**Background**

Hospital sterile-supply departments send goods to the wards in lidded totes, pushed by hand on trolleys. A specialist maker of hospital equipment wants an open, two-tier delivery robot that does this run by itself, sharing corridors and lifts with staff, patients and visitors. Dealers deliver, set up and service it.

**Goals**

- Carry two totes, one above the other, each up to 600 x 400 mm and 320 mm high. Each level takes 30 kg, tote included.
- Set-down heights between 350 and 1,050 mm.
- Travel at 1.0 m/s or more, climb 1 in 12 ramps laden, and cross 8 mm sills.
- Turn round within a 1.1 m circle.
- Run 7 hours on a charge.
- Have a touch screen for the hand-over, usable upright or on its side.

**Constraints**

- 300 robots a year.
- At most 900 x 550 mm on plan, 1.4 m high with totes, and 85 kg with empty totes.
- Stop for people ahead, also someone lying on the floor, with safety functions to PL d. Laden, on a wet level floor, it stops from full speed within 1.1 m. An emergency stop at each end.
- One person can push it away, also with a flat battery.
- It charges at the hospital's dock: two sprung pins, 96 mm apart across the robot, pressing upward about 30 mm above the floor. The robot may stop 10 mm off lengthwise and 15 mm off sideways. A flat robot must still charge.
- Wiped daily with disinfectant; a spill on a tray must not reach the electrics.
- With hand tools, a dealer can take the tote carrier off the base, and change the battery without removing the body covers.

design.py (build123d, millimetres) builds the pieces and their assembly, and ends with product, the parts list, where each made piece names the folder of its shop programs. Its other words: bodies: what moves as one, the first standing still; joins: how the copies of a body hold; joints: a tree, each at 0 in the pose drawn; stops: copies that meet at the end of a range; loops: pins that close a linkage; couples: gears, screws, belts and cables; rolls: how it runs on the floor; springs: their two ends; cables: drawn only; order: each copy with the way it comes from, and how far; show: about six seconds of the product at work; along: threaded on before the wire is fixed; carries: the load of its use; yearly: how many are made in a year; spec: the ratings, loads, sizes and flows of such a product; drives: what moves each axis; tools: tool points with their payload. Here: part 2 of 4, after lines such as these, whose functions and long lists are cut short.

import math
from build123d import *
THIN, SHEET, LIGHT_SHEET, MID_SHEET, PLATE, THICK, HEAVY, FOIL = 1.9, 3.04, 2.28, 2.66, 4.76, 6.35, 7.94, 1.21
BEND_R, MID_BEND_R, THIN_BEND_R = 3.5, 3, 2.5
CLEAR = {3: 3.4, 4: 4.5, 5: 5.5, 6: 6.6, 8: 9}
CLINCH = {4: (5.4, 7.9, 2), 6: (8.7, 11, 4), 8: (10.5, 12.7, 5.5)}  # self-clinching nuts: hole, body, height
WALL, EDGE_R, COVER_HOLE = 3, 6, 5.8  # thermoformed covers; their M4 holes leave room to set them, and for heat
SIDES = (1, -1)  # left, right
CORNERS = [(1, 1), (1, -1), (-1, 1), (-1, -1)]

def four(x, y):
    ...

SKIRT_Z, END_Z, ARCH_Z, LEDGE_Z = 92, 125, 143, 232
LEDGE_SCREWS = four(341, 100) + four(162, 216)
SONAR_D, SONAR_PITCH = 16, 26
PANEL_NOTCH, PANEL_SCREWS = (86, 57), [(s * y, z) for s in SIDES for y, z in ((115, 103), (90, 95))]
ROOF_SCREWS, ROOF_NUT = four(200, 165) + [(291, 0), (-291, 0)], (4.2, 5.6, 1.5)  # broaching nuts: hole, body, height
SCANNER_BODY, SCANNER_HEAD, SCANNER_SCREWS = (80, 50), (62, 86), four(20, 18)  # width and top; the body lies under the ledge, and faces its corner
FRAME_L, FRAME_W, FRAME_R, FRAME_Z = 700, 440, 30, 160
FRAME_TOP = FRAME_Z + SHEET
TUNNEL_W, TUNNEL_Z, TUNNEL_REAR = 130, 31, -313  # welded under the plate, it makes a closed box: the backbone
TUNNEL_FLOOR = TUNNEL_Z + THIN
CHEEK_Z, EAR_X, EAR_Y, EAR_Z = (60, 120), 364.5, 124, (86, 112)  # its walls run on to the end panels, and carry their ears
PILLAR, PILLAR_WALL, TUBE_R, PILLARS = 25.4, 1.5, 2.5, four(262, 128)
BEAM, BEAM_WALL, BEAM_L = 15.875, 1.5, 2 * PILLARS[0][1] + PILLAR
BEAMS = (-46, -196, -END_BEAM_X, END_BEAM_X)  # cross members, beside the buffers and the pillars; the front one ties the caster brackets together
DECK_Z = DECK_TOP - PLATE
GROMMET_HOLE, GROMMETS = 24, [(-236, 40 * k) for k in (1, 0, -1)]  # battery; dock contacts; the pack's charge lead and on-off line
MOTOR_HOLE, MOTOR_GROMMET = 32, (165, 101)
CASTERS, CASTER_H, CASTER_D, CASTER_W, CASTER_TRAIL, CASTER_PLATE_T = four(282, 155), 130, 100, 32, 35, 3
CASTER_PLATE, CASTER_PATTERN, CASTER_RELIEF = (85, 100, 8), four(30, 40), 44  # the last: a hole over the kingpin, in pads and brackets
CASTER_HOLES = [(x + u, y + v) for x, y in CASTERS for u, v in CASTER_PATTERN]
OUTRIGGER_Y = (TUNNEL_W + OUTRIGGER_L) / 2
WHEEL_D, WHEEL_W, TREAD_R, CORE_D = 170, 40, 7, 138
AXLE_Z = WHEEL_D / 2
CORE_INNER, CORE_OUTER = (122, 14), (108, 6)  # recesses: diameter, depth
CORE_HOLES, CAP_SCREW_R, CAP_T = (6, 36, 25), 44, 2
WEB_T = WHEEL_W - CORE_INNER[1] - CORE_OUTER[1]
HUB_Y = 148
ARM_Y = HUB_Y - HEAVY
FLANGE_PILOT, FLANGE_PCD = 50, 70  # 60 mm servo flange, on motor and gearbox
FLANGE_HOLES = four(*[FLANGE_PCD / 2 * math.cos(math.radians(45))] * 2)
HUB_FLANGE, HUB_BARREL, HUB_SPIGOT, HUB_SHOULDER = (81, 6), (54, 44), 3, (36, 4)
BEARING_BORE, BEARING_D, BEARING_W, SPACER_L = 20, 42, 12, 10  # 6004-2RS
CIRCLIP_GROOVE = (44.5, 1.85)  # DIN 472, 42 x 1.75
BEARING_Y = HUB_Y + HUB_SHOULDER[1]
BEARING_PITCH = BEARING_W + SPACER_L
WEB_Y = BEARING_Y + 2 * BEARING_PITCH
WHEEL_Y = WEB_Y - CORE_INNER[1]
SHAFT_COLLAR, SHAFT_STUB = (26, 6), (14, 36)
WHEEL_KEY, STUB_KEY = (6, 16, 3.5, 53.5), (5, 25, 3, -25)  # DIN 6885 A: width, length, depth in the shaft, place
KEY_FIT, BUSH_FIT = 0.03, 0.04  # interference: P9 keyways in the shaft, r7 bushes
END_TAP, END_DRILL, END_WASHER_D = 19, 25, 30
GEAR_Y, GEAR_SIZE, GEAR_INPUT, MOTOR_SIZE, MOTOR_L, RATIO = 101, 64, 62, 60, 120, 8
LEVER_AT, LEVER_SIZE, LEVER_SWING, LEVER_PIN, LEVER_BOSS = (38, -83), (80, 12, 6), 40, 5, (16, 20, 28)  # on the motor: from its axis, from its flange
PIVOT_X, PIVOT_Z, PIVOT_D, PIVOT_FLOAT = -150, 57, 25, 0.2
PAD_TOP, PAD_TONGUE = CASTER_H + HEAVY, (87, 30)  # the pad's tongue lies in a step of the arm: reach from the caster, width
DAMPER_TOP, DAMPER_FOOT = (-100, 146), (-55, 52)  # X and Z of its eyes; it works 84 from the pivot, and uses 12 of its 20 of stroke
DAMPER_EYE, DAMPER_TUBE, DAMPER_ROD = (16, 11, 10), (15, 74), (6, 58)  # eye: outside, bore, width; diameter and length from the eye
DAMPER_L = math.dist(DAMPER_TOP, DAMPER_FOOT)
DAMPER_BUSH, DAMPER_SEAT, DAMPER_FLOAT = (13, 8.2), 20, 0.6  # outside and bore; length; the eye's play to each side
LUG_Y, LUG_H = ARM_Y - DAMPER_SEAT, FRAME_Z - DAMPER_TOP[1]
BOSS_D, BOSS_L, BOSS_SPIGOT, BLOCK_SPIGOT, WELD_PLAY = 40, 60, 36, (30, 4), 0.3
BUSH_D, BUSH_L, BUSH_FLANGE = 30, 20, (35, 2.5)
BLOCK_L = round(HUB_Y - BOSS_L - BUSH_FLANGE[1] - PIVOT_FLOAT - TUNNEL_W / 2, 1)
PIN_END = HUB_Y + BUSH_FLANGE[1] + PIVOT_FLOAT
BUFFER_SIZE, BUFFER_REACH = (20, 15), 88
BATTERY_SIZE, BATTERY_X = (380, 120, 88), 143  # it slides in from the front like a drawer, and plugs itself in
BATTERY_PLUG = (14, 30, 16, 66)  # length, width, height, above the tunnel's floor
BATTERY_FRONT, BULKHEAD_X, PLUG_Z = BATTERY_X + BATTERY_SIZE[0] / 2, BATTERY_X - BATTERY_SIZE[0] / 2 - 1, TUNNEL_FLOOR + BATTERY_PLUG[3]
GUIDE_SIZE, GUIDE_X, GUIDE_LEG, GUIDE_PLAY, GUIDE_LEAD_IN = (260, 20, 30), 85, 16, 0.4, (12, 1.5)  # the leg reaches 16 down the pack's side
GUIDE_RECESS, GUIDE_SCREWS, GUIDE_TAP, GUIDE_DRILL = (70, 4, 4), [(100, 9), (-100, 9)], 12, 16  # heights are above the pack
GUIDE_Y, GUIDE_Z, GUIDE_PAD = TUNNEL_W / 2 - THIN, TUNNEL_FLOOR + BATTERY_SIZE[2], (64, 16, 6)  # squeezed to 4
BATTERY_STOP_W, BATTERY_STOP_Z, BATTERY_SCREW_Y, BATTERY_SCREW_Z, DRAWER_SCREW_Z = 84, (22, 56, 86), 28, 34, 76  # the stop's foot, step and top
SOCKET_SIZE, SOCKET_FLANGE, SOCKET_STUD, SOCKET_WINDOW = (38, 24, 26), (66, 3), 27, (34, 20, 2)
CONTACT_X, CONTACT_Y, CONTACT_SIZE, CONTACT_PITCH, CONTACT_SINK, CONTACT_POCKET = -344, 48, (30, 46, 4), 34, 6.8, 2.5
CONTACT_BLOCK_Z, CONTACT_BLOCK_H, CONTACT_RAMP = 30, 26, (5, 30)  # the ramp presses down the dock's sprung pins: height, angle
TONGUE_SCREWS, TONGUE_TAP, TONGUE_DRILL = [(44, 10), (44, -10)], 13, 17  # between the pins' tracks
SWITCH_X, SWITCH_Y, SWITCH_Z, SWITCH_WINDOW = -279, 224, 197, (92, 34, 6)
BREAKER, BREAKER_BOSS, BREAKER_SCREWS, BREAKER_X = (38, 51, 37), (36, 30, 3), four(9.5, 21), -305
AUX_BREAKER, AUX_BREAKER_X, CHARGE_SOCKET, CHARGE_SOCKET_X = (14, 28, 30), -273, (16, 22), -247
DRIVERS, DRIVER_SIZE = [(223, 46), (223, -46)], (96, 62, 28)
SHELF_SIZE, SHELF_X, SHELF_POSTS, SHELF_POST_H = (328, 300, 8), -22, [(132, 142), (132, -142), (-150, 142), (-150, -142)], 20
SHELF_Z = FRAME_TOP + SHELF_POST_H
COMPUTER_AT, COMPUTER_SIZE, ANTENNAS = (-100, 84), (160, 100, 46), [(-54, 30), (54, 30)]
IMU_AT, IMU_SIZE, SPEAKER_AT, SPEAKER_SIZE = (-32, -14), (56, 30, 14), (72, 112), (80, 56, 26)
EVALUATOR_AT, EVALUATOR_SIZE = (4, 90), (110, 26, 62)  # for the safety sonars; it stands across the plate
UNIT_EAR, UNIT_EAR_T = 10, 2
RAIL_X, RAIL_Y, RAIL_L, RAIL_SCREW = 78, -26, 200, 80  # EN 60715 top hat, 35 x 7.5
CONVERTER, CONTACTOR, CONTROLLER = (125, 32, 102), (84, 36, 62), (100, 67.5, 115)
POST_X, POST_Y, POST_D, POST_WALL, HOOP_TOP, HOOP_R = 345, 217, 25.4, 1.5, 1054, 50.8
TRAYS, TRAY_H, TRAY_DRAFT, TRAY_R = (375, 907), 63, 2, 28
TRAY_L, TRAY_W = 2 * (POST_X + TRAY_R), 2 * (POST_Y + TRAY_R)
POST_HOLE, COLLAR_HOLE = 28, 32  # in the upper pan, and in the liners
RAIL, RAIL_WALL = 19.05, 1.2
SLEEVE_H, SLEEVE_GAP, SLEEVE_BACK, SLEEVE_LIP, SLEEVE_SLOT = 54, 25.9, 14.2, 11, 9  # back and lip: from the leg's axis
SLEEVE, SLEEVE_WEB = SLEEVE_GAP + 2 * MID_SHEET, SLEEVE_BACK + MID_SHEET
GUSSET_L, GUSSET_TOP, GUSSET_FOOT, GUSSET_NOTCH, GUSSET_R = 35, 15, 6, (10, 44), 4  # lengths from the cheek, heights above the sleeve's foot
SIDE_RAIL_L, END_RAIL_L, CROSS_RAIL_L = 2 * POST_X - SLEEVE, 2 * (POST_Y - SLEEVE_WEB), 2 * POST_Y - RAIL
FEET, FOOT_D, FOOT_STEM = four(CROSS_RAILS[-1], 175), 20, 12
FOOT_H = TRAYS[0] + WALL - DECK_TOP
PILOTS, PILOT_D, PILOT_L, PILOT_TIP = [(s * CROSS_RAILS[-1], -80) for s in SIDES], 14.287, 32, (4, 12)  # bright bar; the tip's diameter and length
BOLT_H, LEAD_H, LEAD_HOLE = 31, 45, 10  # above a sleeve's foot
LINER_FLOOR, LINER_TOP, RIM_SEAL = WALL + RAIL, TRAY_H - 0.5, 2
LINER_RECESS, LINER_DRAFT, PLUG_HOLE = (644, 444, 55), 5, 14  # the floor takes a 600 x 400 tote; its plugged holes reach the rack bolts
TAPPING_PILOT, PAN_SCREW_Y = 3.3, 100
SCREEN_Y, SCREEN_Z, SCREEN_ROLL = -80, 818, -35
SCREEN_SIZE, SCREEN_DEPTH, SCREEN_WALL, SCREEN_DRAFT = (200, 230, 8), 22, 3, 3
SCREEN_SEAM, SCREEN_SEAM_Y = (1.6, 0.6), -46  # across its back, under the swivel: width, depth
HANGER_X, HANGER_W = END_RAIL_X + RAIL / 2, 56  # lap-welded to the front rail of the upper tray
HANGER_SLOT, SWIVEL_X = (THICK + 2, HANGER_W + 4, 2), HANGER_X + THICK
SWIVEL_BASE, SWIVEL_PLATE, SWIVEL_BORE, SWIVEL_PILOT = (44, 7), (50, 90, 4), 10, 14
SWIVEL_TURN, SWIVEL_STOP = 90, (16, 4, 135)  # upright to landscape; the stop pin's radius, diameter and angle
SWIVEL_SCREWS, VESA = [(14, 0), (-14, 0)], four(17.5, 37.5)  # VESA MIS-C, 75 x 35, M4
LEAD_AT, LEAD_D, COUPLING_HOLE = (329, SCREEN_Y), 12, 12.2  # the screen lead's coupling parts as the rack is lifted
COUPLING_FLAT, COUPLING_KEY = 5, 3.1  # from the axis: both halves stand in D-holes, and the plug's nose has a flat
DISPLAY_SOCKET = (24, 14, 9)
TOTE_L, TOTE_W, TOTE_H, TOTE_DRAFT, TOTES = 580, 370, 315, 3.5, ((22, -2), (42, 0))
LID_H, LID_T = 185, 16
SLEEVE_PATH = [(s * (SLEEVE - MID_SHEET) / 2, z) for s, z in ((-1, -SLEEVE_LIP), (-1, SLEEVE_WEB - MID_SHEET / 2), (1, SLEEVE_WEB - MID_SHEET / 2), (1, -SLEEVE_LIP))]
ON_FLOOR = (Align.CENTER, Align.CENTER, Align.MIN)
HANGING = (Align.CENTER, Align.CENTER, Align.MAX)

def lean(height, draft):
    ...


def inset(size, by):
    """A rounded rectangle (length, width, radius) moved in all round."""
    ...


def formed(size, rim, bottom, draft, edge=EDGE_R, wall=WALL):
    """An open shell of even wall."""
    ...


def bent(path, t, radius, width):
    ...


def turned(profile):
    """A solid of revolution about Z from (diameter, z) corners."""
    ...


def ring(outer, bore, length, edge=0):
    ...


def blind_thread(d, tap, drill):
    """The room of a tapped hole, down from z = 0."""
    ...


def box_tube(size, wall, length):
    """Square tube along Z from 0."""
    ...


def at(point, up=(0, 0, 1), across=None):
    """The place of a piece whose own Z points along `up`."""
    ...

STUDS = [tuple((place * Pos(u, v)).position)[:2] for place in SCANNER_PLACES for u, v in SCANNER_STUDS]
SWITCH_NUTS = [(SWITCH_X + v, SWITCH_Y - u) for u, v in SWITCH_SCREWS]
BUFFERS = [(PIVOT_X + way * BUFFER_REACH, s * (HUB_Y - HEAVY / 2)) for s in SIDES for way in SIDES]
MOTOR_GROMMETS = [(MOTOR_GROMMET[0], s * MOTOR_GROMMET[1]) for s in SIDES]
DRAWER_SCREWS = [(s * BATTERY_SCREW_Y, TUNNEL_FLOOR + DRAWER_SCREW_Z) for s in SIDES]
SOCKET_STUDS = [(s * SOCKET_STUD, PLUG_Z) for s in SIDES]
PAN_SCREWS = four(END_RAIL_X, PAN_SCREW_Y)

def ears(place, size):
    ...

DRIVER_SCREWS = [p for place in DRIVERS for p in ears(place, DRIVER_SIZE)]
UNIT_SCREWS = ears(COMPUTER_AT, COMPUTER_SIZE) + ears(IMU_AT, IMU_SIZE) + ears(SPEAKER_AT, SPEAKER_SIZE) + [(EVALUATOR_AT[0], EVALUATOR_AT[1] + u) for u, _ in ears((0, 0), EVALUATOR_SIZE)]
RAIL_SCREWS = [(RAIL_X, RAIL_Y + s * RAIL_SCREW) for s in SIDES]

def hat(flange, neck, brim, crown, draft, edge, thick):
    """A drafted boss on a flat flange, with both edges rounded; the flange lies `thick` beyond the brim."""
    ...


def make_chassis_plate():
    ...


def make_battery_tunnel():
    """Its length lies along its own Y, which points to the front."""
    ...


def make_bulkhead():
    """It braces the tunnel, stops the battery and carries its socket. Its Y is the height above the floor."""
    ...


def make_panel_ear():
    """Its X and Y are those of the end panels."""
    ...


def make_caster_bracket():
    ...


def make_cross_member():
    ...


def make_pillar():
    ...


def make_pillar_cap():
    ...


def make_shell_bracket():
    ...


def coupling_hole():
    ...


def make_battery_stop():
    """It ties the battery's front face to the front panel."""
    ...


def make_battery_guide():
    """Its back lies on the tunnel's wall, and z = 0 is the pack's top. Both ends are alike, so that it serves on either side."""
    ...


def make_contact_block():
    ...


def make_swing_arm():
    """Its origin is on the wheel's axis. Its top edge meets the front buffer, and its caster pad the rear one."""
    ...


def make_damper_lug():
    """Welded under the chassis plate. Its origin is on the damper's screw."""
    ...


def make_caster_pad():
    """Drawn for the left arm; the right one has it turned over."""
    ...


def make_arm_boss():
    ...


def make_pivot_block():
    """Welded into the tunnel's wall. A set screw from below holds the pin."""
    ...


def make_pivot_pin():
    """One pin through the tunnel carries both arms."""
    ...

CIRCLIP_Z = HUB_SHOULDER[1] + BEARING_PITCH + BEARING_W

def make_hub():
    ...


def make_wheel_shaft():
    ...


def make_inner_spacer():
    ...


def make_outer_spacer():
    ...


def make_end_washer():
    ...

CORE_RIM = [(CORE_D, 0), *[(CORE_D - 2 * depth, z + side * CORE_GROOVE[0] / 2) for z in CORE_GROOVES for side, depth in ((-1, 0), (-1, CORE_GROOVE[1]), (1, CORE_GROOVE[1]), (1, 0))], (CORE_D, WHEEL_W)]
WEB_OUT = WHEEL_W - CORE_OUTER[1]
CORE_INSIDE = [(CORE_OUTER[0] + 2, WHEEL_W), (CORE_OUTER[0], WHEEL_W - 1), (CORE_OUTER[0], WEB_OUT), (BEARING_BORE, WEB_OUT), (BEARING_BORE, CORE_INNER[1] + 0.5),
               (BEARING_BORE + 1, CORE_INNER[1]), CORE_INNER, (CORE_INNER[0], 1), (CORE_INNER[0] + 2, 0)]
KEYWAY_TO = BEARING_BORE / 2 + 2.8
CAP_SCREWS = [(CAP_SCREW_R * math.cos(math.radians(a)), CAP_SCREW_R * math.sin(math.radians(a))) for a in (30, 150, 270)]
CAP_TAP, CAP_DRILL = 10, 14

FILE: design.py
def make_wheel_core():
    with BuildPart() as core:
        add(turned(CORE_RIM + CORE_INSIDE))
        with Locations((KEYWAY_TO / 2, 0)):
            Box(KEYWAY_TO, WHEEL_KEY[0], 3 * WHEEL_W, mode=Mode.SUBTRACT)
        with PolarLocations(CORE_HOLES[1], CORE_HOLES[0]):
            Hole(CORE_HOLES[2] / 2)
        with Locations(*[(x, y, WEB_OUT) for x, y in CAP_SCREWS]):
            add(blind_thread(4, CAP_TAP, CAP_DRILL), mode=Mode.SUBTRACT)
    return core.part


def tyre_blank(stock=0):
    with BuildPart() as blank:
        Cylinder(WHEEL_D / 2 + stock, WHEEL_W, align=ON_FLOOR)
        fillet(blank.edges().filter_by(GeomType.CIRCLE), TREAD_R)
    return blank.part


def make_tyre():
    with BuildPart() as tyre:
        add(tyre_blank())
        add(turned([(0, 0), *CORE_RIM, (0, WHEEL_W)]), mode=Mode.SUBTRACT)
    return tyre.part


def make_wheel_cap():
    with BuildPart() as cap:
        with BuildSketch():
            Circle(CORE_OUTER[0] / 2 - 0.5)
            Circle(END_WASHER_D / 2 + 1, mode=Mode.SUBTRACT)
            with Locations(*CAP_SCREWS):
                Circle(CLEAR[4] / 2, mode=Mode.SUBTRACT)
        extrude(amount=CAP_T)
    return cap.part


# ---- Rack
HOOP_H = HOOP_TOP - TRAYS[0] - WALL
HOOP_LEVELS = [z - TRAYS[0] for z in TRAYS]


def make_hoop():
    """The legs stand on z = 0, at +Y and -Y. The screen lead enters and leaves the one at -Y."""
    with BuildPart() as hoop:
        with BuildLine(Plane.YZ) as line:
            FilletPolyline((-POST_Y, 0), (-POST_Y, HOOP_H), (POST_Y, HOOP_H), (POST_Y, 0), radius=HOOP_R)
        with BuildSketch():
            with Locations((0, -POST_Y)):
                Circle(POST_D / 2)
                Circle(POST_D / 2 - POST_WALL, mode=Mode.SUBTRACT)
        sweep(path=line.line)
        chamfer(hoop.edges().group_by(Axis.Z)[0].filter_by(GeomType.CIRCLE).group_by(SortBy.RADIUS)[-1], 0.5)
        with Locations(*[at((0, s * POST_Y, z + BOLT_H), (1, 0, 0)) for s in SIDES for z in HOOP_LEVELS]):
            Cylinder(CLEAR[6] / 2, 2 * POST_D, mode=Mode.SUBTRACT)
        with Locations(*[at((0, -POST_Y, z + LEAD_H), (0, 1, 0)) for z in HOOP_LEVELS]):
            Cylinder(LEAD_HOLE / 2, POST_D, align=ON_FLOOR, mode=Mode.SUBTRACT)
    return hoop.part


def make_sleeve():
    """The leg runs along its Y, and its Z points to the middle of the tray."""
    with BuildPart() as sleeve:
        add(bent(SLEEVE_PATH, MID_SHEET, MID_BEND_R, SLEEVE_H))
        with BuildSketch(Plane.YZ), Locations((BOLT_H - SLEEVE_H / 2, 0)):
            SlotOverall(SLEEVE_SLOT, CLEAR[6], rotation=90)
        extrude(amount=SLEEVE, both=True, mode=Mode.SUBTRACT)
        with Locations((0, LEAD_H - SLEEVE_H / 2)):
            Hole(LEAD_HOLE / 2)
    return sleeve.part


def make_gusset():
    gap, beak = GUSSET_NOTCH
    with BuildPart() as gusset:
        with BuildSketch():
            Polygon((0, SLEEVE_H), (0, beak), (gap, beak), (gap, GUSSET_FOOT), (GUSSET_L, GUSSET_FOOT), (GUSSET_L, RAIL - TUBE_R), (GUSSET_TOP, SLEEVE_H), align=None)
            fillet(vertices().filter_by(lambda v: v.X > 0), GUSSET_R)
        extrude(amount=MID_SHEET)
    return gusset.part


def rail(length, holes=(), d=0, through=False):
    """Square tube along Y about its middle, drilled from below."""
    with BuildPart() as tube:
        with Locations(at((0, -length / 2, 0), (0, 1, 0))):
            add(box_tube(RAIL, RAIL_WALL, length))
        for y in holes:
            with Locations((0, y, RAIL if through else 0)):
                Cylinder(d / 2, 2 * RAIL, align=HANGING, mode=Mode.SUBTRACT)
    return tube.part


END_RAIL_HOLES = [s * PAN_SCREW_Y for s in SIDES]
CROSS_RAIL_HOLES = [FEET[0][1], PILOTS[0][1], -FEET[0][1]]


def make_side_rail():
    return rail(SIDE_RAIL_L)


def make_end_rail():
    return rail(END_RAIL_L, END_RAIL_HOLES, TAPPING_PILOT)


def make_cross_rail():
    return rail(CROSS_RAIL_L, CROSS_RAIL_HOLES, FOOT_STEM, True)


FOOT_PROFILE = [(FOOT_D, 0), (FOOT_D, FOOT_H), (FOOT_STEM - 0.2, FOOT_H), (FOOT_STEM - 0.2, FOOT_H + RAIL - 0.5), (FOOT_STEM - 1.2, FOOT_H + RAIL)]


def make_rack_foot():
    return turned([(CLEAR[6], 0), *FOOT_PROFILE, (CLEAR[6], FOOT_H + RAIL)])


PILOT_NOSE = [(PILOT_TIP[0], -PILOT_L), (PILOT_D, PILOT_TIP[1] - PILOT_L)]
PILOT_STEM = [(PILOT_D, FOOT_H), *FOOT_PROFILE[2:]]


def make_rack_pilot():
    """Welded into a cross rail like the feet; z = 0 is the deck's top."""
    return turned([(0, -PILOT_L), *PILOT_NOSE, *PILOT_STEM, (0, FOOT_H + RAIL)])


PAN_HOLES = {"the screws": (PAN_SCREWS, 5)}
LOWER_PAN_HOLES = {"the rack feet": (FEET, FOOT_D + 2), "the pilots": (PILOTS, FOOT_D - 2), **PAN_HOLES}
UPPER_PAN_HOLES = {"the hoops": (four(POST_X, POST_Y), POST_HOLE), "the screen lead": ([LEAD_AT], LEAD_D), **PAN_HOLES}
HANGER_AT = (HANGER_X + THICK / 2, SCREEN_Y)


def tray_pan(holes):
    with BuildPart() as pan:
        add(formed((TRAY_L, TRAY_W, TRAY_R), TRAY_H, 0, TRAY_DRAFT))
        with BuildSketch():
            for places, d in holes.values():
                with Locations(*places):
                    Circle(d / 2)
        extrude(amount=WALL, mode=Mode.SUBTRACT)
    return pan.part


def make_lower_pan():
    with BuildPart() as pan:
        add(tray_pan(LOWER_PAN_HOLES))
        with BuildSketch(), Locations(LEAD_AT):
            add(coupling_hole())
        extrude(amount=WALL, mode=Mode.SUBTRACT)
    return pan.part


def make_upper_pan():
    with BuildPart() as pan:
        add(tray_pan(UPPER_PAN_HOLES))
        with BuildSketch(), Locations(HANGER_AT):
            RectangleRounded(*HANGER_SLOT)
        extrude(amount=EDGE_R, mode=Mode.SUBTRACT)
    return pan.part


LINER_FLANGE = inset((TRAY_L, TRAY_W, TRAY_R), WALL + RIM_SEAL)


def liner_core(flange, thick):
    """The room above the liner."""
    return hat(flange, LINER_RECESS, LINER_TOP, LINER_FLOOR + WALL, LINER_DRAFT, (EDGE_R - WALL, EDGE_R), thick)


def liner_body():
    return hat(LINER_FLANGE, inset(LINER_RECESS, lean(WALL, LINER_DRAFT) - WALL), LINER_TOP - WALL, LINER_FLOOR, LINER_DRAFT, (EDGE_R, EDGE_R - WALL), WALL)


def make_tray_liner():
    with BuildPart() as liner:
        add(liner_body())
        add(liner_core(inset(LINER_FLANGE, -5), 1), mode=Mode.SUBTRACT)
        with Locations(*four(POST_X, POST_Y)):
            Hole(COLLAR_HOLE / 2)
        with Locations(*FEET):
            Hole(PLUG_HOLE / 2)
    return liner.part


def make_rim_seal():
    """A bead of sealant between liner and pan, struck off flush."""
    with BuildPart() as bead:
        with BuildSketch(Plane.XY.offset(LINER_TOP)):
            RectangleRounded(*inset((TRAY_L, TRAY_W, TRAY_R), WALL + lean(TRAY_H - LINER_TOP, TRAY_DRAFT)))
        extrude(amount=-WALL, taper=TRAY_DRAFT)
        with BuildSketch():
            RectangleRounded(*LINER_FLANGE)
        extrude(amount=TRAY_H, mode=Mode.SUBTRACT)
    return bead.part


def make_screen_bracket():
    """Its origin is on the swivel's axis."""
    with BuildPart() as bracket:
        with BuildSketch():
            with Locations((0, -HANGER_W / 2)):
                Rectangle(HANGER_W, TRAYS[1] + LINER_FLOOR - SCREEN_Z + HANGER_W / 2, align=(Align.CENTER, Align.MIN))
            fillet(vertices().group_by(Axis.Y)[0], HANGER_W / 2 - 4)
            Circle(SWIVEL_PILOT / 2 + 0.2, mode=Mode.SUBTRACT)
            with Locations(*SWIVEL_SCREWS):
                Circle(CLEAR[4] / 2, mode=Mode.SUBTRACT)
        extrude(amount=THICK)
    return bracket.part


def make_screen_housing():
    with BuildPart() as housing:
        add(formed(SCREEN_SIZE, SCREEN_DEPTH, 0, SCREEN_DRAFT, 2 * SCREEN_WALL, SCREEN_WALL))
        Hole(LEAD_D / 2)
        with Locations(*VESA):
            Hole(CLEAR[4] / 2)
        with Locations((0, SCREEN_SEAM_Y)):
            Box(SCREEN_SIZE[0], *SCREEN_SEAM, align=ON_FLOOR, mode=Mode.SUBTRACT)
    return housing.part


# ---- Bought units
ROTOR = [(14, 13 - MOTOR_L), (14, -60), (30, -60), (30, -16), (14, -16), (14, 30)]


def make_motor_case():
    """Z along the shaft, the flange face on z = 0."""
    with BuildPart() as case:
        with BuildSketch():
            RectangleRounded(MOTOR_SIZE, MOTOR_SIZE, 4)
        extrude(amount=-MOTOR_L)
        with BuildSketch(Plane.XY.offset(-7)):
            with Locations(*four(MOTOR_SIZE / 2, MOTOR_SIZE / 2)):
                RectangleRounded(23, 23, 5)
        extrude(amount=-MOTOR_L, mode=Mode.SUBTRACT)
        for z in (-68, -98):  # seams of brake and encoder covers
            with BuildSketch(Plane.XY.offset(z)):
                Rectangle(MOTOR_SIZE + 2, MOTOR_SIZE + 2)
                Rectangle(MOTOR_SIZE - 2, MOTOR_SIZE - 2, mode=Mode.SUBTRACT)
            extrude(amount=-1, mode=Mode.SUBTRACT)
        Cylinder(FLANGE_PILOT / 2 - 0.02, 3, align=ON_FLOOR)
        with Locations(*FLANGE_HOLES):
            Hole(CLEAR[5] / 2)
        add(gear_room(ROTOR), mode=Mode.SUBTRACT)
        with Locations((0, MOTOR_SIZE / 2, LEVER_AT[1])):  # the hand lever's fork, whose flanks are its stops
            Box(*LEVER_BOSS, align=(Align.CENTER, Align.MIN, Align.CENTER))
        with BuildSketch(Plane.YZ), Locations(LEVER_AT):
            for s in SIDES:
                add(lever_outline(0.05).rotate(Axis.Z, s * LEVER_SWING / 2))
            Circle(LEVER_PIN / 2, mode=Mode.SUBTRACT)
        extrude(amount=LEVER_SIZE[2] / 2 + 0.1, both=True, mode=Mode.SUBTRACT)
    return case.part


def lever_outline(play):
    with BuildSketch() as outline:
        with Locations((LEVER_SIZE[0] / 2, 0)):
            SlotCenterToCenter(LEVER_SIZE[0], LEVER_SIZE[1] + 2 * play)
    return outline.sketch


def make_brake_lever():
    """Its cam and its switch lie inside the brake"""
    with BuildPart() as lever:
        extrude(lever_outline(0), LEVER_SIZE[2] / 2, both=True)
        with Locations((LEVER_SIZE[0], 0)):
            Cylinder(8, 12)
        Hole(LEVER_PIN / 2 + 0.05)
    return lever.part


def make_motor_shaft():
    with BuildPart() as shaft:
        add(turned([(0, ROTOR[0][1]), *ROTOR, (0, ROTOR[-1][1])]))
        with BuildSketch(Plane.YZ):
            with Locations((0, 18)):
                SlotOverall(20, 5, rotation=90)
        extrude(amount=9)
    return shaft.part


GEAR_FACE = ARM_Y - GEAR_Y
GEAR_TAP = 12


GEAR_OUTPUT = [(22, -27), (22, -18), (51, -18), (51, -13.2), (27, -7.2), (22, -7.2), (22, GEAR_FACE + 3)]  # with its crown wheel
GEAR_PINION = [(13.6, 14), (25.6, 26), (24, 28), (24, 34), (44, 34), (44, 52), (24, 52), (24, GEAR_INPUT - 4)]  # with the planet stage


def gear_room(profile):
    with BuildPart() as room:
        with BuildSketch(Plane.XZ):
            Polygon((0, profile[0][1]), *[(d / 2, z) for d, z in profile], (0, profile[-1][1]), align=None)
            offset(amount=0.3, kind=Kind.INTERSECTION)
            split(bisect_by=Plane.YZ)
        revolve(axis=Axis.Z)
    return room.part


def make_gearbox_case():
    """The origin is where the axes cross; the output is along Z, the input along X."""
    with BuildPart() as case:
        with BuildSketch(Plane.XY.offset(-GEAR_SIZE / 2)):
            RectangleRounded(GEAR_SIZE, GEAR_SIZE, 4)
        extrude(amount=GEAR_SIZE / 2 + GEAR_FACE)
        with BuildSketch(Plane.YZ):
            RectangleRounded(MOTOR_SIZE, MOTOR_SIZE, 4)
        extrude(amount=GEAR_INPUT)
        Cylinder(FLANGE_PILOT / 2 - 0.02, GEAR_FACE + 3, align=ON_FLOOR)
        add(gear_room(GEAR_OUTPUT), mode=Mode.SUBTRACT)
        with Locations(at((0, 0, 0), (1, 0, 0))):
            add(gear_room(GEAR_PINION), mode=Mode.SUBTRACT)
        with Locations(*[(x, y, GEAR_FACE) for x, y in FLANGE_HOLES]):
            Hole(5 / 2, GEAR_TAP)
        with Locations(at((GEAR_INPUT, 0, 0), (1, 0, 0))):
            Hole(FLANGE_PILOT / 2, 3.8)
            with Locations(*FLANGE_HOLES):
                Hole(5 / 2, GEAR_TAP)
    return case.part


def keyed_sleeve(profile, depth):
    start, end = profile[0][1], profile[-1][1]
    with BuildPart() as sleeve:
        add(turned([(0, start), *profile, (14, end), (14, end - depth), (0, end - depth)]))
        with Locations((9.3 / 2, 0, end)):
            Box(9.3, 5, depth, align=HANGING, mode=Mode.SUBTRACT)
    return sleeve.part


def make_gearbox_output():
    return keyed_sleeve(GEAR_OUTPUT, 40)


def make_gearbox_input():
    return keyed_sleeve(GEAR_PINION, 27)


def make_bearing_inner():
    return ring(27, BEARING_BORE, BEARING_W)


def make_bearing_outer():
    return ring(BEARING_D, 27.6, BEARING_W, 0.3)


def make_circlip():
    with BuildPart() as clip:
        add(ring(CIRCLIP_GROOVE[0], 37, 1.75))
        with Locations((20, 0)):
            Box(10, 9, 5, mode=Mode.SUBTRACT)
    return clip.part


def make_key(width, length):
    with BuildPart() as key:
        with BuildSketch():
            SlotOverall(length, width)
        extrude(amount=width)
    return key.part


def make_bush():
    return turned([(PIVOT_D, -BUSH_L + BUSH_FLANGE[1]), (BUSH_D - 1, -BUSH_L + BUSH_FLANGE[1]), (BUSH_D + BUSH_FIT, 0.5 - BUSH_L + BUSH_FLANGE[1]), (BUSH_D + BUSH_FIT, 0),
                   (BUSH_FLANGE[0], 0), BUSH_FLANGE, (PIVOT_D, BUSH_FLANGE[1])])


def make_buffer():
    d, h = BUFFER_SIZE
    return turned([(0, -h), (d, -h), (d, 0), (6, 0), (6, 10), (0, 10)])


def damper_end(d, length):
    """An eye about Y at the origin, and a shank along Z."""
    outside, bore, width = DAMPER_EYE
    with BuildPart() as end:
        with Locations((0, 0, outside / 2 - 1)):
            Cylinder(d / 2, length - outside / 2 + 1, align=ON_FLOOR)
        with Locations(at((0, 0, 0), (0, 1, 0))):
            Cylinder(outside / 2, width)
            Hole(bore / 2 + 0.03)
    return end.part


def make_damper_tube():
    with BuildPart() as tube:
        add(damper_end(*DAMPER_TUBE))
        with Locations((0, 0, DAMPER_TUBE[1])):
            Hole(DAMPER_ROD[0] / 2 + 0.03, DAMPER_TUBE[1] - (DAMPER_L - DAMPER_ROD[1]) + 10)
    return tube.part


def make_damper_rod():
    return damper_end(*DAMPER_ROD)


def make_damper_bush():
    (outside, bore), (_, waist, width) = DAMPER_BUSH, DAMPER_EYE
    half = [(waist, width / 2 + DAMPER_FLOAT), (outside, width / 2 + DAMPER_FLOAT), (outside, DAMPER_SEAT / 2), (bore, DAMPER_SEAT / 2)]
    return turned([*half, *[(d, -z) for d, z in half[::-1]]])


def make_caster_plate():
    """The origin is on the mounting face."""
    with BuildPart() as plate:
        with BuildSketch():
            RectangleRounded(*CASTER_PLATE)
            with Locations(*CASTER_PATTERN):
                Circle(CLEAR[8] / 2, mode=Mode.SUBTRACT)
        extrude(amount=-CASTER_PLATE_T)
        add(turned([(0, -19), (14, -19), (14, -11), (56, -11), (64, -CASTER_PLATE_T), (0, -CASTER_PLATE_T)]))
    return plate.part


def make_caster_fork():
    axle = (-CASTER_TRAIL, CASTER_D / 2 - CASTER_H)
    with BuildPart() as fork:
        add(turned([(14.1, -21), (64, -21), (66, -15), (60, -11.05), (14.1, -11.05)]))
        for s in SIDES:
            with BuildSketch(Plane.XZ.offset(s * (CASTER_W / 2 + 2))):
                Polygon((-25, -19), (axle[0] - 11, axle[1] + 3), (axle[0] + 8, axle[1] - 8), (25, -30), (25, -19), align=None)
                with Locations(axle):
                    Circle(12)
            extrude(amount=s * 2.5)
        with Locations(at((axle[0], 0, axle[1]), (0, 1, 0))):
            Cylinder(5, CASTER_W + 8)
            for s in SIDES:
                with Locations((0, 0, s * (CASTER_W / 2 + 6.5))):
                    Cylinder(7, 4)
                with Locations((0, 0, s * (CASTER_W / 2 + 1.1))):
                    Cylinder(8, 2)
    return fork.part


def make_caster_wheel():
    half = CASTER_W / 2
    with BuildPart() as wheel:
        add(turned([(10.1, -half), (28, -half), (32, 5 - half), (66, 5 - half), (70, -half), (CASTER_D, -half), (CASTER_D, half), (70, half), (66, half - 5), (32, half - 5), (28, half), (10.1, half)]))
        fillet(wheel.edges().filter_by(GeomType.CIRCLE).group_by(SortBy.RADIUS)[-1], 8)
    return wheel.part


def make_battery():
    length, width, height = BATTERY_SIZE
    with BuildPart() as pack:
        Box(length, width, height, align=ON_FLOOR)
        fillet(pack.edges().filter_by(Axis.X), 5)
        chamfer(pack.faces().sort_by(Axis.X)[0].edges(), 3)
        with Locations((-length / 2 - BATTERY_PLUG[0] / 2, 0, BATTERY_PLUG[3])):
            Box(*BATTERY_PLUG[:3])
        chamfer(pack.faces().sort_by(Axis.X)[0].edges(), 3)
        with Locations(*[at((length / 2, s * BATTERY_SCREW_Y, BATTERY_SCREW_Z), (1, 0, 0)) for s in SIDES]):
            Hole(5 / 2, 10)
    return pack.part


def make_guide_pad():
    with BuildPart() as pad:
        Box(*GUIDE_PAD, align=HANGING)
    return pad.part


def make_battery_socket():
    """Its contact carrier floats 1 mm each way in the flange, and is drawn as one with it"""
    with BuildPart() as socket:
        Box(SOCKET_FLANGE[0], SOCKET_SIZE[1], SOCKET_FLANGE[1], align=ON_FLOOR)
        Box(*SOCKET_SIZE, align=ON_FLOOR)
        Box(BATTERY_PLUG[1] + 0.4, BATTERY_PLUG[2] + 0.4, BATTERY_PLUG[0], align=ON_FLOOR, mode=Mode.SUBTRACT)
        with Locations(*[(s * SOCKET_STUD, 0) for s in SIDES]):
            Hole(CLEAR[4] / 2)
    return socket.part


def boxed_unit(size, fins=0):
    """A case with a screw ear at each end, and cooling fins on top."""
    length, width, height = size
    with BuildPart() as unit:
        Box(length, width, UNIT_EAR_T, align=ON_FLOOR)
        Box(length - 2 * UNIT_EAR, width, height, align=ON_FLOOR)
        with Locations(*ears((0, 0), size)):
            Hole(CLEAR[4] / 2)
        if fins:
            with BuildSketch(Plane.XY.offset(height)):
                with GridLocations(8, 0, fins, 1):
                    Rectangle(5, width)
            extrude(amount=-7, mode=Mode.SUBTRACT)
    return unit.part


def make_servo_driver():
    return boxed_unit(DRIVER_SIZE, 5)


def make_computer():
    with BuildPart() as computer:
        add(boxed_unit(COMPUTER_SIZE, 9))
        with Locations(*[(x, y, COMPUTER_SIZE[2]) for x, y in ANTENNAS]):
            Cylinder(6.35 / 2, 7, align=ON_FLOOR)  # SMA, 1/4-36
    return computer.part


def make_antenna():
    return turned([(6.35, 0), (10, 0), (10, 25), (7, 85), (0, 85), (0, 8), (6.35, 8)])


def make_inertial_unit():
    return boxed_unit(IMU_SIZE)


def make_sonar_evaluator():
    return boxed_unit(EVALUATOR_SIZE)


def make_speaker():
    with BuildPart() as speaker:
        add(boxed_unit(SPEAKER_SIZE))
        with Locations((0, 0, SPEAKER_SIZE[2])):
            Cone(8, 24, 7, align=HANGING, mode=Mode.SUBTRACT)
    return speaker.part


def make_mounting_rail():
    half = [(13.5, 0), (13.5, 6.5), (17.5, 6.5), (17.5, 7.5), (12.5, 7.5), (12.5, 1)]
    with BuildPart() as hat_rail:
        with BuildSketch(Plane.XZ):
            Polygon(*half, *[(-x, z) for x, z in half[::-1]], align=None)
        extrude(amount=RAIL_L / 2, both=True)
        with Locations((0, RAIL_SCREW), (0, -RAIL_SCREW)):
            Hole(CLEAR[4] / 2)
    return hat_rail.part


def rail_device(size):
    """A modular device whose two catches reach under the rail's lips."""
    length, width, height = size
    half = [(17.5, 7.5), (17.5, 6.5), (16.9, 6.5), (17.5, 3), (length / 2, 3), (length / 2, height * 0.7), (22.5, height * 0.7), (22.5, height)]
    with BuildPart() as device:
        with BuildSketch(Plane.XZ):
            Polygon(*half, *[(-x, z) for x, z in half[::-1]], align=None)
        extrude(amount=width / 2, both=True)
    return device.part


def make_converter():
    return rail_device(CONVERTER)


def make_contactor():
    return rail_device(CONTACTOR)


def make_safety_controller():
    return rail_device(CONTROLLER)


def make_breaker():
    """Both breakers have z = 0 on the switch panel's back."""
    with BuildPart() as breaker:
        Box(*BREAKER, align=HANGING)
        Box(*BREAKER_BOSS, align=ON_FLOOR)
        with Locations((0, 6)):
            Box(BREAKER_BOSS[0] - 8, 7, 13, align=ON_FLOOR)
        with Locations(*BREAKER_SCREWS):
            Hole(3 / 2, 6)
    return breaker.part


def make_auxiliary_breaker():
    with BuildPart() as breaker:
        Box(*AUX_BREAKER, align=HANGING)
        add(turned([(0, 0), (12, 0), (12, 10), (7, 10), (7, 14), (0, 14)]))
    return breaker.part


def make_charging_socket():
    d, length = CHARGE_SOCKET
    return turned([(0, -length), (d, -length), (d, 0), (d + 4, 0), (d + 4, 3), (d - 3, 3), (d - 3, -9), (0, -9)])


def make_deck_plug():
    with BuildPart() as plug:
        add(turned([(0, -14), (12, -14), (12, 0), (16, 0), (16, 1.5), (7.8, 1.5), (7.8, 13), (4.8, 16), (0, 16)]))
        for x, z in ((COUPLING_FLAT, -15), (COUPLING_KEY, 1.5)):
            with Locations((x, 0, z)):
                Box(4, 12, 15, align=(Align.MIN, Align.CENTER, Align.MIN), mode=Mode.SUBTRACT)
    return plug.part


def make_rack_socket():
    with BuildPart() as socket:
        add(turned([(0, 10), (8, 10), (8, 0), (11, -1.5), (16, -1.5), (16, 0), (12, 0), (12, 15), (0, 15)]))
        with Locations((COUPLING_FLAT, 0)):
            Box(4, 12, 15, align=(Align.MIN, Align.CENTER, Align.MIN), mode=Mode.SUBTRACT)
        with Locations((COUPLING_KEY + 0.1, 0)):
            Box(1, 6, 10, align=(Align.MIN, Align.CENTER, Align.MIN))
    return socket.part


def make_scanner():
    """It looks along X, and 135 degrees to each side, from 70 above its foot."""
    (width, shoulder), (head, top) = SCANNER_BODY, SCANNER_HEAD
    with BuildPart() as scanner:
        with BuildSketch():
            Rectangle(width / 2, width, align=(Align.MAX, Align.CENTER))
            fillet(vertices().group_by(Axis.X)[0], 6)
            Circle(width / 2)
        extrude(amount=shoulder)
        add(turned([(0, shoulder), (head - 2, shoulder), (head - 2, 58), (head - 10, 59), (head - 2, top - 6), (head, top - 6), (head, top), (0, top)]))
        with Locations(*[at((x, y, 0), (0, 0, -1)) for x, y in SCANNER_SCREWS]):
            Hole(3 / 2, 7)
    return scanner.part


def sonar(width, barrels):
    """Panel parts have z = 0 on the shell's outside."""
    with BuildPart() as sensor:
        with BuildSketch(Plane.XY.offset(-WALL)):
            RectangleRounded(width, 22, 4)
        extrude(amount=-11)
        with GridLocations(SONAR_PITCH, 0, barrels, 1):
            add(turned([(0, -WALL), (SONAR_D - 0.2, -WALL), (SONAR_D - 0.2, 0.5), (SONAR_D - 1, 1), (13, 1), (12, 0), (0, 0)]))
    return sensor.part


def make_sonar():
    return sonar(48, 2)


def make_safety_sonar():
    return sonar(28, 1)


def make_camera():
    with BuildPart() as camera:
        with BuildSketch():
            RectangleRounded(40, 42, 9)
        extrude(amount=2.5)
        Cylinder(30 / 2, 26, align=HANGING)
        with Locations((0, 6, 2.5), (-8, -8, 2.5), (8, -8, 2.5)):
            Hole(5, 1)
    return camera.part


def make_stop_button():
    return turned([(0, -36), (19, -36), (19, -14), (22, -14), (22, 0), (30, 0), (30, 4), (44, 5), (48, 7), (48, 10), (40, 13), (20, 14.5), (0, 15)])


BUTTON_DEPTH, LAMP_DEPTH = 20, 11  # with their lugs and plug


def panel_fitting(depth):
    return turned([(0, -depth), (10, -depth), (10, -10), (12, -10), (12, 0), (14, 0), (13, 1.5), (9.5, 1.5), (9, 2.5), (0, 2.5)])


def make_push_button():
    return panel_fitting(BUTTON_DEPTH)


def make_status_lamp():
    return panel_fitting(LAMP_DEPTH)


def make_swivel_base():
    with BuildPart() as base:
        add(turned([(SWIVEL_BORE, -THICK - 1), (SWIVEL_PILOT, -THICK - 1), (SWIVEL_PILOT, 0), (SWIVEL_BASE[0], 0), SWIVEL_BASE, (SWIVEL_BORE + 6.1, SWIVEL_BASE[1]), (SWIVEL_BORE + 6.1, 1), (SWIVEL_BORE, 1)]))
        with BuildSketch(Plane.XY.offset(SWIVEL_BASE[1])):
            with BuildLine(mode=Mode.PRIVATE):
                track = CenterArc((0, 0), SWIVEL_STOP[0], SWIVEL_STOP[2], -SWIVEL_TURN)
            SlotArc(track, SWIVEL_STOP[1] + 0.1)
        extrude(amount=-4, dir=(0, 0, 1), mode=Mode.SUBTRACT)
        with Locations(*SWIVEL_SCREWS):
            Hole(4 / 2)
    return base.part

def make_swivel_plate():
    with BuildPart() as plate:
        with BuildSketch():
            RectangleRounded(*SWIVEL_PLATE[:2], 6)
            with Locations(*VESA):
                Circle(CLEAR[4] / 2, mode=Mode.SUBTRACT)
        extrude(amount=SWIVEL_PLATE[2])
        Cylinder(SWIVEL_BORE / 2 + 3, SWIVEL_BASE[1] - 1.5, align=HANGING)
        with PolarLocations(SWIVEL_STOP[0], 1, SWIVEL_STOP[2]):
            Cylinder(SWIVEL_STOP[1] / 2, 3.5, align=HANGING)
        Hole(SWIVEL_BORE / 2)
    return plate.part


def make_display():
    depth = SCREEN_DEPTH - SCREEN_WALL
    with BuildPart() as display:
        Box(120, 150, depth - 6, align=ON_FLOOR)
        with BuildSketch(Plane.XY.offset(depth)):
            RectangleRounded(*inset(SCREEN_SIZE, SCREEN_WALL + 1))
        extrude(amount=-6)
        with Locations(*VESA):
            Cylinder(4 / 2, 8, align=ON_FLOOR, mode=Mode.SUBTRACT)
        Box(*DISPLAY_SOCKET, align=ON_FLOOR, mode=Mode.SUBTRACT)
        with Locations((0, 0, depth)):
            Box(SCREEN_SIZE[0] - 34, SCREEN_SIZE[1] - 34, 0.6, mode=Mode.SUBTRACT)
    return display.part


TOTE_MOUTH, TOTE_RIM = (TOTE_L - 30, TOTE_W - 22, 16), 20


def tote_body(wall):
    length, width, radius = inset(TOTE_MOUTH, wall)
    taper = 2 * lean(TOTE_H - wall, TOTE_DRAFT)
    with BuildPart() as body:
        with BuildSketch(Plane.XY.offset(wall)):
            RectangleRounded(length - taper, width - taper, radius)
        with BuildSketch(Plane.XY.offset(TOTE_H)):
            RectangleRounded(length, width, radius)
        loft(ruled=True)
    return body.part


def make_tote():
    with BuildPart() as tote:
        add(tote_body(0))
        with BuildSketch(Plane.XY.offset(TOTE_H)):
            RectangleRounded(TOTE_L, TOTE_W, 14)
        extrude(amount=-TOTE_RIM)
        with Locations(*[(x, y, TOTE_H - TOTE_RIM) for x, y in four(TOTE_MOUTH[0] / 2 - 8, 92)]):  # nesting pads
            Box(30, 92, 110, align=HANGING)
        with BuildSketch(Plane.XY.offset(TOTE_H - TOTE_RIM - 32)):  # bowed hand grips
            with Locations(*[(s * TOTE_MOUTH[0] / 2, 0) for s in SIDES]):
                Ellipse(15, 60)
        extrude(amount=-6)
        with Locations(*[(s * TOTE_MOUTH[0] / 2, y, TOTE_H - TOTE_RIM) for s in SIDES for y in range(-120, 121, 24)]):  # gussets under the rim
            Box(22, 2.5, 16, align=HANGING)
        for plane, span, places in ((Plane.YZ, TOTE_MOUTH[1], (-140, 0, 140)), (Plane.XZ, TOTE_MOUTH[0], (-120, -50, 50, 120))):  # ribs
            top, foot = span / 2 + 3, span / 2 + 3 - lean(TOTE_H, TOTE_DRAFT)
            with BuildSketch(*[plane.offset(p) for p in places]):
                Polygon((-foot, 6), (foot, 6), (top, TOTE_H - 6), (-top, TOTE_H - 6), align=None)
            extrude(amount=2.5, both=True)
        add(tote_body(2.5), mode=Mode.SUBTRACT)
    return tote.part


def make_tote_lid():
    """One flap, hanging open from the rim with its ribs outward, along Z."""
    fingers = LID_H - 30
    with BuildPart() as lid:
        with BuildSketch():
            with Locations((0, -fingers / 2)):
                RectangleRounded(TOTE_L, fingers, 8)
            with Locations(*[(x, -fingers) for x in (-180, 0, 180)]):
                RectangleRounded(130, 2 * (LID_H - fingers), 8)
        extrude(amount=LID_T)
        with BuildSketch(Plane.XY.offset(2.5)):
            with Locations((0, -fingers / 2)), GridLocations(71, 49, 8, 3):
                Rectangle(67, 46)
            with Locations(*[(x, -fingers - 13) for x in (-180, 0, 180)]), GridLocations(30, 0, 4, 1):
                Rectangle(26, 24)
        extrude(amount=LID_T, mode=Mode.SUBTRACT)
        with Locations(*[at((x, 0, 6), (1, 0, 0)) for x in (-235, -120, 0, 120, 235)]):  # hinge knuckles
            Cylinder(6, 50)
    return lid.part


# ---- Standard parts
def screw(d, length, head, socket):
    with BuildPart() as part:
        add(turned([(0, -length), (d * 0.8, -length), (d, d / 10 - length), *head, (0, head[-1][1])]))
        with BuildSketch(Plane.XY.offset(head[-1][1])):
            RegularPolygon(socket / 2, 6, major_radius=False)
        extrude(amount=-d * 0.3, mode=Mode.SUBTRACT)
    return part.part


def make_cap_screw(d, length):  # ISO 4762
    head, socket = {3: (5.5, 2.5), 5: (8.5, 4), 6: (10, 5), 8: (13, 6)}[d]
    return screw(d, length, [(d, 0), (head, 0), (head, d * 0.9), (head * 0.9, d)], socket)


def make_button_screw(d, length):  # ISO 7380
    head, socket = {3: (5.7, 2), 4: (7.6, 2.5), 5: (9.5, 3), 6: (10.5, 4), 8: (14, 5)}[d]
    return screw(d, length, [(d, 0), (head, 0), (head, d * 0.08), (head * 0.9, d * 0.22), (head * 0.5, d * 0.55)], socket)


def make_flanged_screw(length):  # ISO 7380-2, M4
    return screw(4, length, [(4, 0), (9.4, 0), (9.4, 0.8), (7.2, 0.8), (3.8, 2.2)], 2.5)


def make_countersunk_screw(d, length):  # ISO 10642
    return screw(d, length, [(d, -0.62 * d), (2.24 * d, 0)], 2 * d / 3)


def make_tapping_screw(d, length, head):  # ISO 7049
    return turned([(0, -length), (d * 0.2, -length), (d, d * 0.8 - length), (d, 0), (head, 0), (head, d * 0.48), (head * 0.65, d * 0.83), (0, d * 0.83)])


def make_nut(d, flats, height, collar=0):
    with BuildPart() as nut:
        with BuildSketch():
            RegularPolygon(flats / 2, 6, major_radius=False)
        extrude(amount=height)
        if collar:
            Cylinder(flats * 0.46, collar, align=ON_FLOOR)
        Hole(d / 2)
    return nut.part


def make_clinch_nut(d):
    shank, body, height = CLINCH.get(d, ROOF_NUT)
    return turned([(d, -0.9), (shank, -0.9), (shank, 0), (body, 0), (body, height), (d, height)])


def make_stud(length):
    return turned([(0, 0), (4, 0), (4, length), (0, length)])


def make_set_screw():  # ISO 4026, M6 x 8
    return screw(6, 8, [(6, 0)], 3)


def make_hex_spacer():
    with BuildPart() as spacer:
        with BuildSketch():
            RegularPolygon(7 / 2, 6, major_radius=False)
        extrude(amount=SHELF_POST_H)
        Cylinder(4 / 2, 6, align=HANGING)
        with Locations((0, 0, SHELF_POST_H)):
            Hole(4 / 2, 10)
    return spacer.part


def make_grommet(hole, bore, t):
    return turned([(bore, -2), (hole, -2), (hole + 3, 0), (hole, 0), (hole, t), (hole + 5, t), (hole + 5, t + 2), (bore, t + 2)])


def make_lead_bush():
    return turned([(7, -7), (LEAD_HOLE - 1, -7), (LEAD_HOLE + 0.3, -6), (LEAD_HOLE + 0.3, 0), (13, 0), (13, 1.5), (7, 1.5)])


def make_hole_plug():
    return turned([(11.5, -2.5), (PLUG_HOLE - 0.4, -2.5), (PLUG_HOLE + 0.4, -1.8), (PLUG_HOLE + 0.4, 0), (18, 0), (16, 1.8), (0, 1.8), (0, 0.7), (11.5, 0.7)])


# ---- Places
DOWN = (0, 0, -1)


def outboard(side, y, x=0, z=AXLE_Z):
    """On a line along Y, Z pointing out of the robot and X forward."""
    return at((x, side * y, z), (0, side, 0))


def on_pivot(side, y):
    return outboard(side, y, PIVOT_X, PIVOT_Z)


def level(points, z, up=(0, 0, 1)):
    return [at((x, y, z), up) for x, y in points]


def key_place(side, key, d):
    return outboard(side, BEARING_Y + key[3]) * at((d / 2 - key[2], 0, 0), (1, 0, 0), (0, 0, 1))


MOTORS = [at((GEAR_INPUT, s * GEAR_Y, AXLE_Z), (-1, 0, 0), (0, 0, 1)) for s in SIDES]
PANELS = [at((s * EAR_X, 0, 0), (s, 0, 0), (0, s, 0)) for s in SIDES]
POSTS = [(x, y, z + WALL) for z in TRAYS for x, y in four(POST_X, POST_Y)]
GUSSETS = [at((sx * SIDE_RAIL_L / 2, sy * (POST_Y + RAIL / 2 + MID_SHEET * (sx != sy)), z + WALL), (0, sx, 0), (-sx, 0, 0)) for z in TRAYS for sx, sy in CORNERS]
SWIVEL = at((SWIVEL_X, SCREEN_Y, SCREEN_Z), (1, 0, 0))
SCREEN = SWIVEL * Pos(0, 0, SWIVEL_BASE[1]) * Rot(0, 0, SCREEN_ROLL)
TOTE_PLACES = [Pos(x, 0, z + LINER_FLOOR + WALL) * Rot(0, 0, skew) for (x, skew), z in zip(TOTES, TRAYS)]
EARS = [at((sx * (EAR_X - SHEET * (sx == sy)), 0, 0), (sy, 0, 0), (0, sy, 0)) for sx in SIDES for sy in (sx, -sx)]
PIVOT_BLOCKS = [at((PIVOT_X, s * TUNNEL_W / 2, PIVOT_Z), (0, s, 0), DOWN) for s in SIDES]
BULKHEAD = at((BULKHEAD_X, 0, 0), (-1, 0, 0), (0, -1, 0))
MAIN_SWITCH, RESET, INLET = (at((x, SWITCH_Y, SWITCH_Z), (0, 1, 0), (-1, 0, 0)) for x in (BREAKER_X, AUX_BREAKER_X, CHARGE_SOCKET_X))
GUIDES = [Pos(GUIDE_X, s * GUIDE_Y, GUIDE_Z) * Rot(0, 0, 90 + 90 * s) for s in SIDES]
LEVERS = [(GEAR_INPUT - LEVER_AT[1], s * (GEAR_Y + LEVER_AT[0]), AXLE_Z) for s in SIDES]
DAMPER_Y, DAMPER_WAY = ARM_Y - DAMPER_SEAT / 2, Vector(DAMPER_FOOT[0] - DAMPER_TOP[0], 0, DAMPER_FOOT[1] - DAMPER_TOP[1]).normalized()
DAMPER_TOPS, DAMPER_FEET = ([(x, s * DAMPER_Y, z) for s in SIDES] for x, z in (DAMPER_TOP, DAMPER_FOOT))
DAMPER_ACROSS = DAMPER_WAY.cross(Vector(0, 1, 0))
CONTACT_BLOCK = Pos(CONTACT_X, 0, CONTACT_BLOCK_Z)

if __name__ == "__main__":
    def copies(piece, places):
        return [place * piece for place in places]

    assembly = Compound(children=[
        Pos(0, 0, FRAME_Z) * make_chassis_plate(),  # Chassis plate-1
        Pos(0, 0, TUNNEL_Z) * Rot(0, 0, -90) * make_battery_tunnel(),  # Battery tunnel-1
        BULKHEAD * make_bulkhead(),  # Bulkhead-1
        *copies(make_panel_ear(), EARS),  # Panel ear
        *copies(make_pivot_block(), PIVOT_BLOCKS),  # Pivot block
        *copies(make_caster_bracket(), [Pos(CASTERS[0][0], s * OUTRIGGER_Y, CASTER_H) * Rot(0, 0, 90 - s * 90) for s in SIDES]),  # Caster bracket
        *copies(make_cross_member(), [at((x, -BEAM_L / 2, FRAME_TOP + BEAM / 2), (0, 1, 0)) for x in BEAMS]),  # Cross member
        *copies(make_pillar(), level(PILLARS, FRAME_TOP)),  # Pillar
        *copies(make_pillar_cap(), level(PILLARS, DECK_Z - HEAVY)),  # Pillar cap
        *copies(make_shell_bracket(), [Pos(x, y, LEDGE_Z - WALL) * Rot(0, 0, (0 if x > 0 else 180) if abs(x) > abs(y) else math.copysign(90, y)) for x, y in LEDGE_SCREWS]),  # Shell bracket
        *copies(make_damper_lug(), [at((DAMPER_TOP[0], y, DAMPER_TOP[1]), (0, -1, 0)) for y in (LUG_Y, HEAVY - LUG_Y)]),  # Damper lug
        *copies(make_clinch_nut(8), level(CASTER_HOLES[:8], CASTER_H + SHEET)),  # Caster nut
        *copies(make_clinch_nut(6), level(BUFFERS, FRAME_TOP) + level(FEET, DECK_Z, DOWN)),  # Clinch nut
        *copies(make_clinch_nut(4), level(DRIVER_SCREWS + SHELF_POSTS + SWITCH_NUTS, FRAME_Z, DOWN)),  # Chassis nut
        *copies(make_clinch_nut(4), [place * at((y, z, -SHEET), DOWN) for place in PANELS for y, z in PANEL_SCREWS]),  # Panel nut
        *copies(make_clinch_nut(4), level(LEDGE_SCREWS, LEDGE_Z - WALL - SHEET, DOWN)),  # Bracket nut
        *copies(make_clinch_nut(4), [PANELS[0] * at((y, z, -SHEET), DOWN) for y, z in DRAWER_SCREWS]),  # Battery nut
        *copies(make_clinch_nut(4), level(UNIT_SCREWS + RAIL_SCREWS, SHELF_Z, DOWN)),  # Plate nut
        *copies(make_stud(25), level(STUDS, FRAME_Z)),  # Clinch stud
        *copies(make_stud(12), [BULKHEAD * Pos(y, z) for y, z in SOCKET_STUDS]),  # Socket stud
        *copies(make_grommet(GROMMET_HOLE, 19, SHEET), level(GROMMETS, FRAME_Z)),  # Grommet
        *copies(make_grommet(MOTOR_HOLE, 26, SHEET), level(MOTOR_GROMMETS, FRAME_Z)),  # Motor grommet
        *copies(make_caster_plate(), level(CASTERS, CASTER_H)),  # Caster plate
        *copies(make_caster_fork(), level(CASTERS, CASTER_H)),  # Caster fork
        *copies(make_caster_wheel(), [at((x - CASTER_TRAIL, y, CASTER_D / 2), (0, 1, 0)) for x, y in CASTERS]),  # Caster wheel
        *copies(make_cap_screw(8, 12), level(CASTER_HOLES, CASTER_H - CASTER_PLATE_T, DOWN)),  # Caster screw
        *copies(make_swing_arm(), [at((0, y, AXLE_Z), (0, -1, 0)) for y in (HUB_Y, -ARM_Y)]),  # Swing arm
        *copies(make_caster_pad(), [at((*CASTERS[2], CASTER_H)), at((*CASTERS[3], PAD_TOP), DOWN)]),  # Caster pad
        *copies(make_arm_boss(), [on_pivot(s, ARM_Y) for s in SIDES]),  # Arm boss
        *copies(make_bush(), [place for s in SIDES for place in (on_pivot(s, HUB_Y - BOSS_L) * Rot(180, 0, 0), on_pivot(s, HUB_Y))]),  # Bush
        on_pivot(1, 0) * make_pivot_pin(),  # Pivot pin-1
        *copies(make_set_screw(), [place * at((PIVOT_D / 2 - 0.015 + 8, 0, BLOCK_L / 2), (1, 0, 0)) for place in PIVOT_BLOCKS]),  # Set screw
        *copies(make_buffer(), level(BUFFERS, FRAME_Z)),  # Buffer
        *copies(make_damper_tube(), [Location(Plane(eye, DAMPER_ACROSS, DAMPER_WAY)) for eye in DAMPER_TOPS]),  # Damper tube
        *copies(make_damper_rod(), [Location(Plane(eye, DAMPER_ACROSS, -DAMPER_WAY)) for eye in DAMPER_FEET]),  # Damper rod
        *copies(make_damper_bush(), [at(eye, (0, 1, 0)) for eye in DAMPER_TOPS + DAMPER_FEET]),  # Damper bush
        *copies(make_cap_screw(8, 30), [outboard(s, ARM_Y, *DAMPER_TOP) for s in SIDES] + [outboard(s, LUG_Y, *DAMPER_FOOT) * Rot(180, 0, 0) for s in SIDES]),  # Damper screw
        *copies(make_end_washer(), [outboard(s, WEB_Y + WEB_T) for s in SIDES] + [on_pivot(s, PIN_END) for s in SIDES]),  # End washer
        *copies(make_button_screw(8, 20), [outboard(s, WEB_Y + WEB_T + SHEET) for s in SIDES] + [on_pivot(s, PIN_END + SHEET) for s in SIDES]),  # End screw
        *copies(make_hub(), [outboard(s, HUB_Y) for s in SIDES]),  # Hub
        *copies(make_cap_screw(5, 25), [outboard(s, HUB_Y + HUB_FLANGE[1]) * Pos(u, v) for s in SIDES for u, v in FLANGE_HOLES]),  # Hub screw
        *copies(make_bearing_outer(), [outboard(s, BEARING_Y + k * BEARING_PITCH) for s in SIDES for k in (0, 1)]),  # Bearing outer ring
        *copies(make_bearing_inner(), [outboard(s, BEARING_Y + k * BEARING_PITCH) for s in SIDES for k in (0, 1)]),  # Bearing inner ring
        *copies(make_inner_spacer(), [outboard(s, BEARING_Y + BEARING_W + k * BEARING_PITCH) for s in SIDES for k in (0, 1)]),  # Inner spacer
        *copies(make_outer_spacer(), [outboard(s, BEARING_Y + BEARING_W) for s in SIDES]),  # Outer spacer
        *copies(make_circlip(), [outboard(s, HUB_Y + CIRCLIP_Z) for s in SIDES]),  # Circlip
        *copies(make_wheel_shaft(), [outboard(s, BEARING_Y) for s in SIDES]),  # Wheel shaft
        *copies(make_key(*WHEEL_KEY[:2]), [key_place(s, WHEEL_KEY, BEARING_BORE) for s in SIDES]),  # Wheel key
        *copies(make_key(*STUB_KEY[:2]), [key_place(s, STUB_KEY, SHAFT_STUB[0]) for s in SIDES]),  # Gearbox key
        *copies(make_wheel_core(), [outboard(s, WHEEL_Y) for s in SIDES]),  # Wheel core
        *copies(make_tyre(), [outboard(s, WHEEL_Y) for s in SIDES]),  # Tyre
        *copies(make_wheel_cap(), [outboard(s, WEB_Y + WEB_T) for s in SIDES]),  # Wheel cap
        *copies(make_button_screw(4, 10), [outboard(s, WEB_Y + WEB_T + CAP_T) * Pos(u, v) for s in SIDES for u, v in CAP_SCREWS]),  # Cap screw
        *copies(make_gearbox_case(), [outboard(s, GEAR_Y) for s in SIDES]),  # Gearbox case
        *copies(make_gearbox_output(), [outboard(s, GEAR_Y) for s in SIDES]),  # Gearbox output
        *copies(make_gearbox_input(), [at((0, s * GEAR_Y, AXLE_Z), (1, 0, 0), (0, 0, 1)) for s in SIDES]),  # Gearbox input
        *copies(make_motor_case(), [MOTORS[0], MOTORS[1] * Rot(0, 0, 180)]),  # Motor case
        *copies(make_brake_lever(), [Pos(pin) * Rot(0, 0, s * (90 + LEVER_SWING / 2)) for pin, s in zip(LEVERS, SIDES)]),  # Brake lever
        *copies(make_motor_shaft(), MOTORS),  # Motor shaft
        *copies(make_cap_screw(5, 16), [place * at((u, v, -7), DOWN) for place in MOTORS for u, v in FLANGE_HOLES]),  # Motor screw
        Pos(BATTERY_X, 0, TUNNEL_FLOOR) * make_battery(),  # Battery-1
        Pos(BATTERY_FRONT, 0, TUNNEL_FLOOR) * make_battery_stop(),  # Battery stop-1
        *copies(make_button_screw(5, 10), [at((BATTERY_FRONT + SHEET, s * BATTERY_SCREW_Y, TUNNEL_FLOOR + BATTERY_SCREW_Z), (1, 0, 0)) for s in SIDES]),  # Battery screw
        BULKHEAD * Pos(0, PLUG_Z, THIN) * make_battery_socket(),  # Battery socket-1
        *copies(make_battery_guide(), GUIDES),  # Battery guide
        *copies(make_guide_pad(), [place * Pos(s * (GUIDE_SIZE[0] - GUIDE_RECESS[0]) / 2, GUIDE_SIZE[1] - GUIDE_PAD[1] / 2, GUIDE_RECESS[1]) for place, s in zip(GUIDES, SIDES)]),  # Guide pad
        *copies(make_button_screw(4, 12), [place * at((x, -THIN, z), (0, -1, 0)) for place in GUIDES for x, z in GUIDE_SCREWS]),  # Guide screw
        CONTACT_BLOCK * make_contact_block(),  # Contact block-1
        *copies(make_button_screw(4, 12), level([(CONTACT_X + u, v) for u, v in TONGUE_SCREWS], TUNNEL_Z, DOWN)),  # Tongue screw
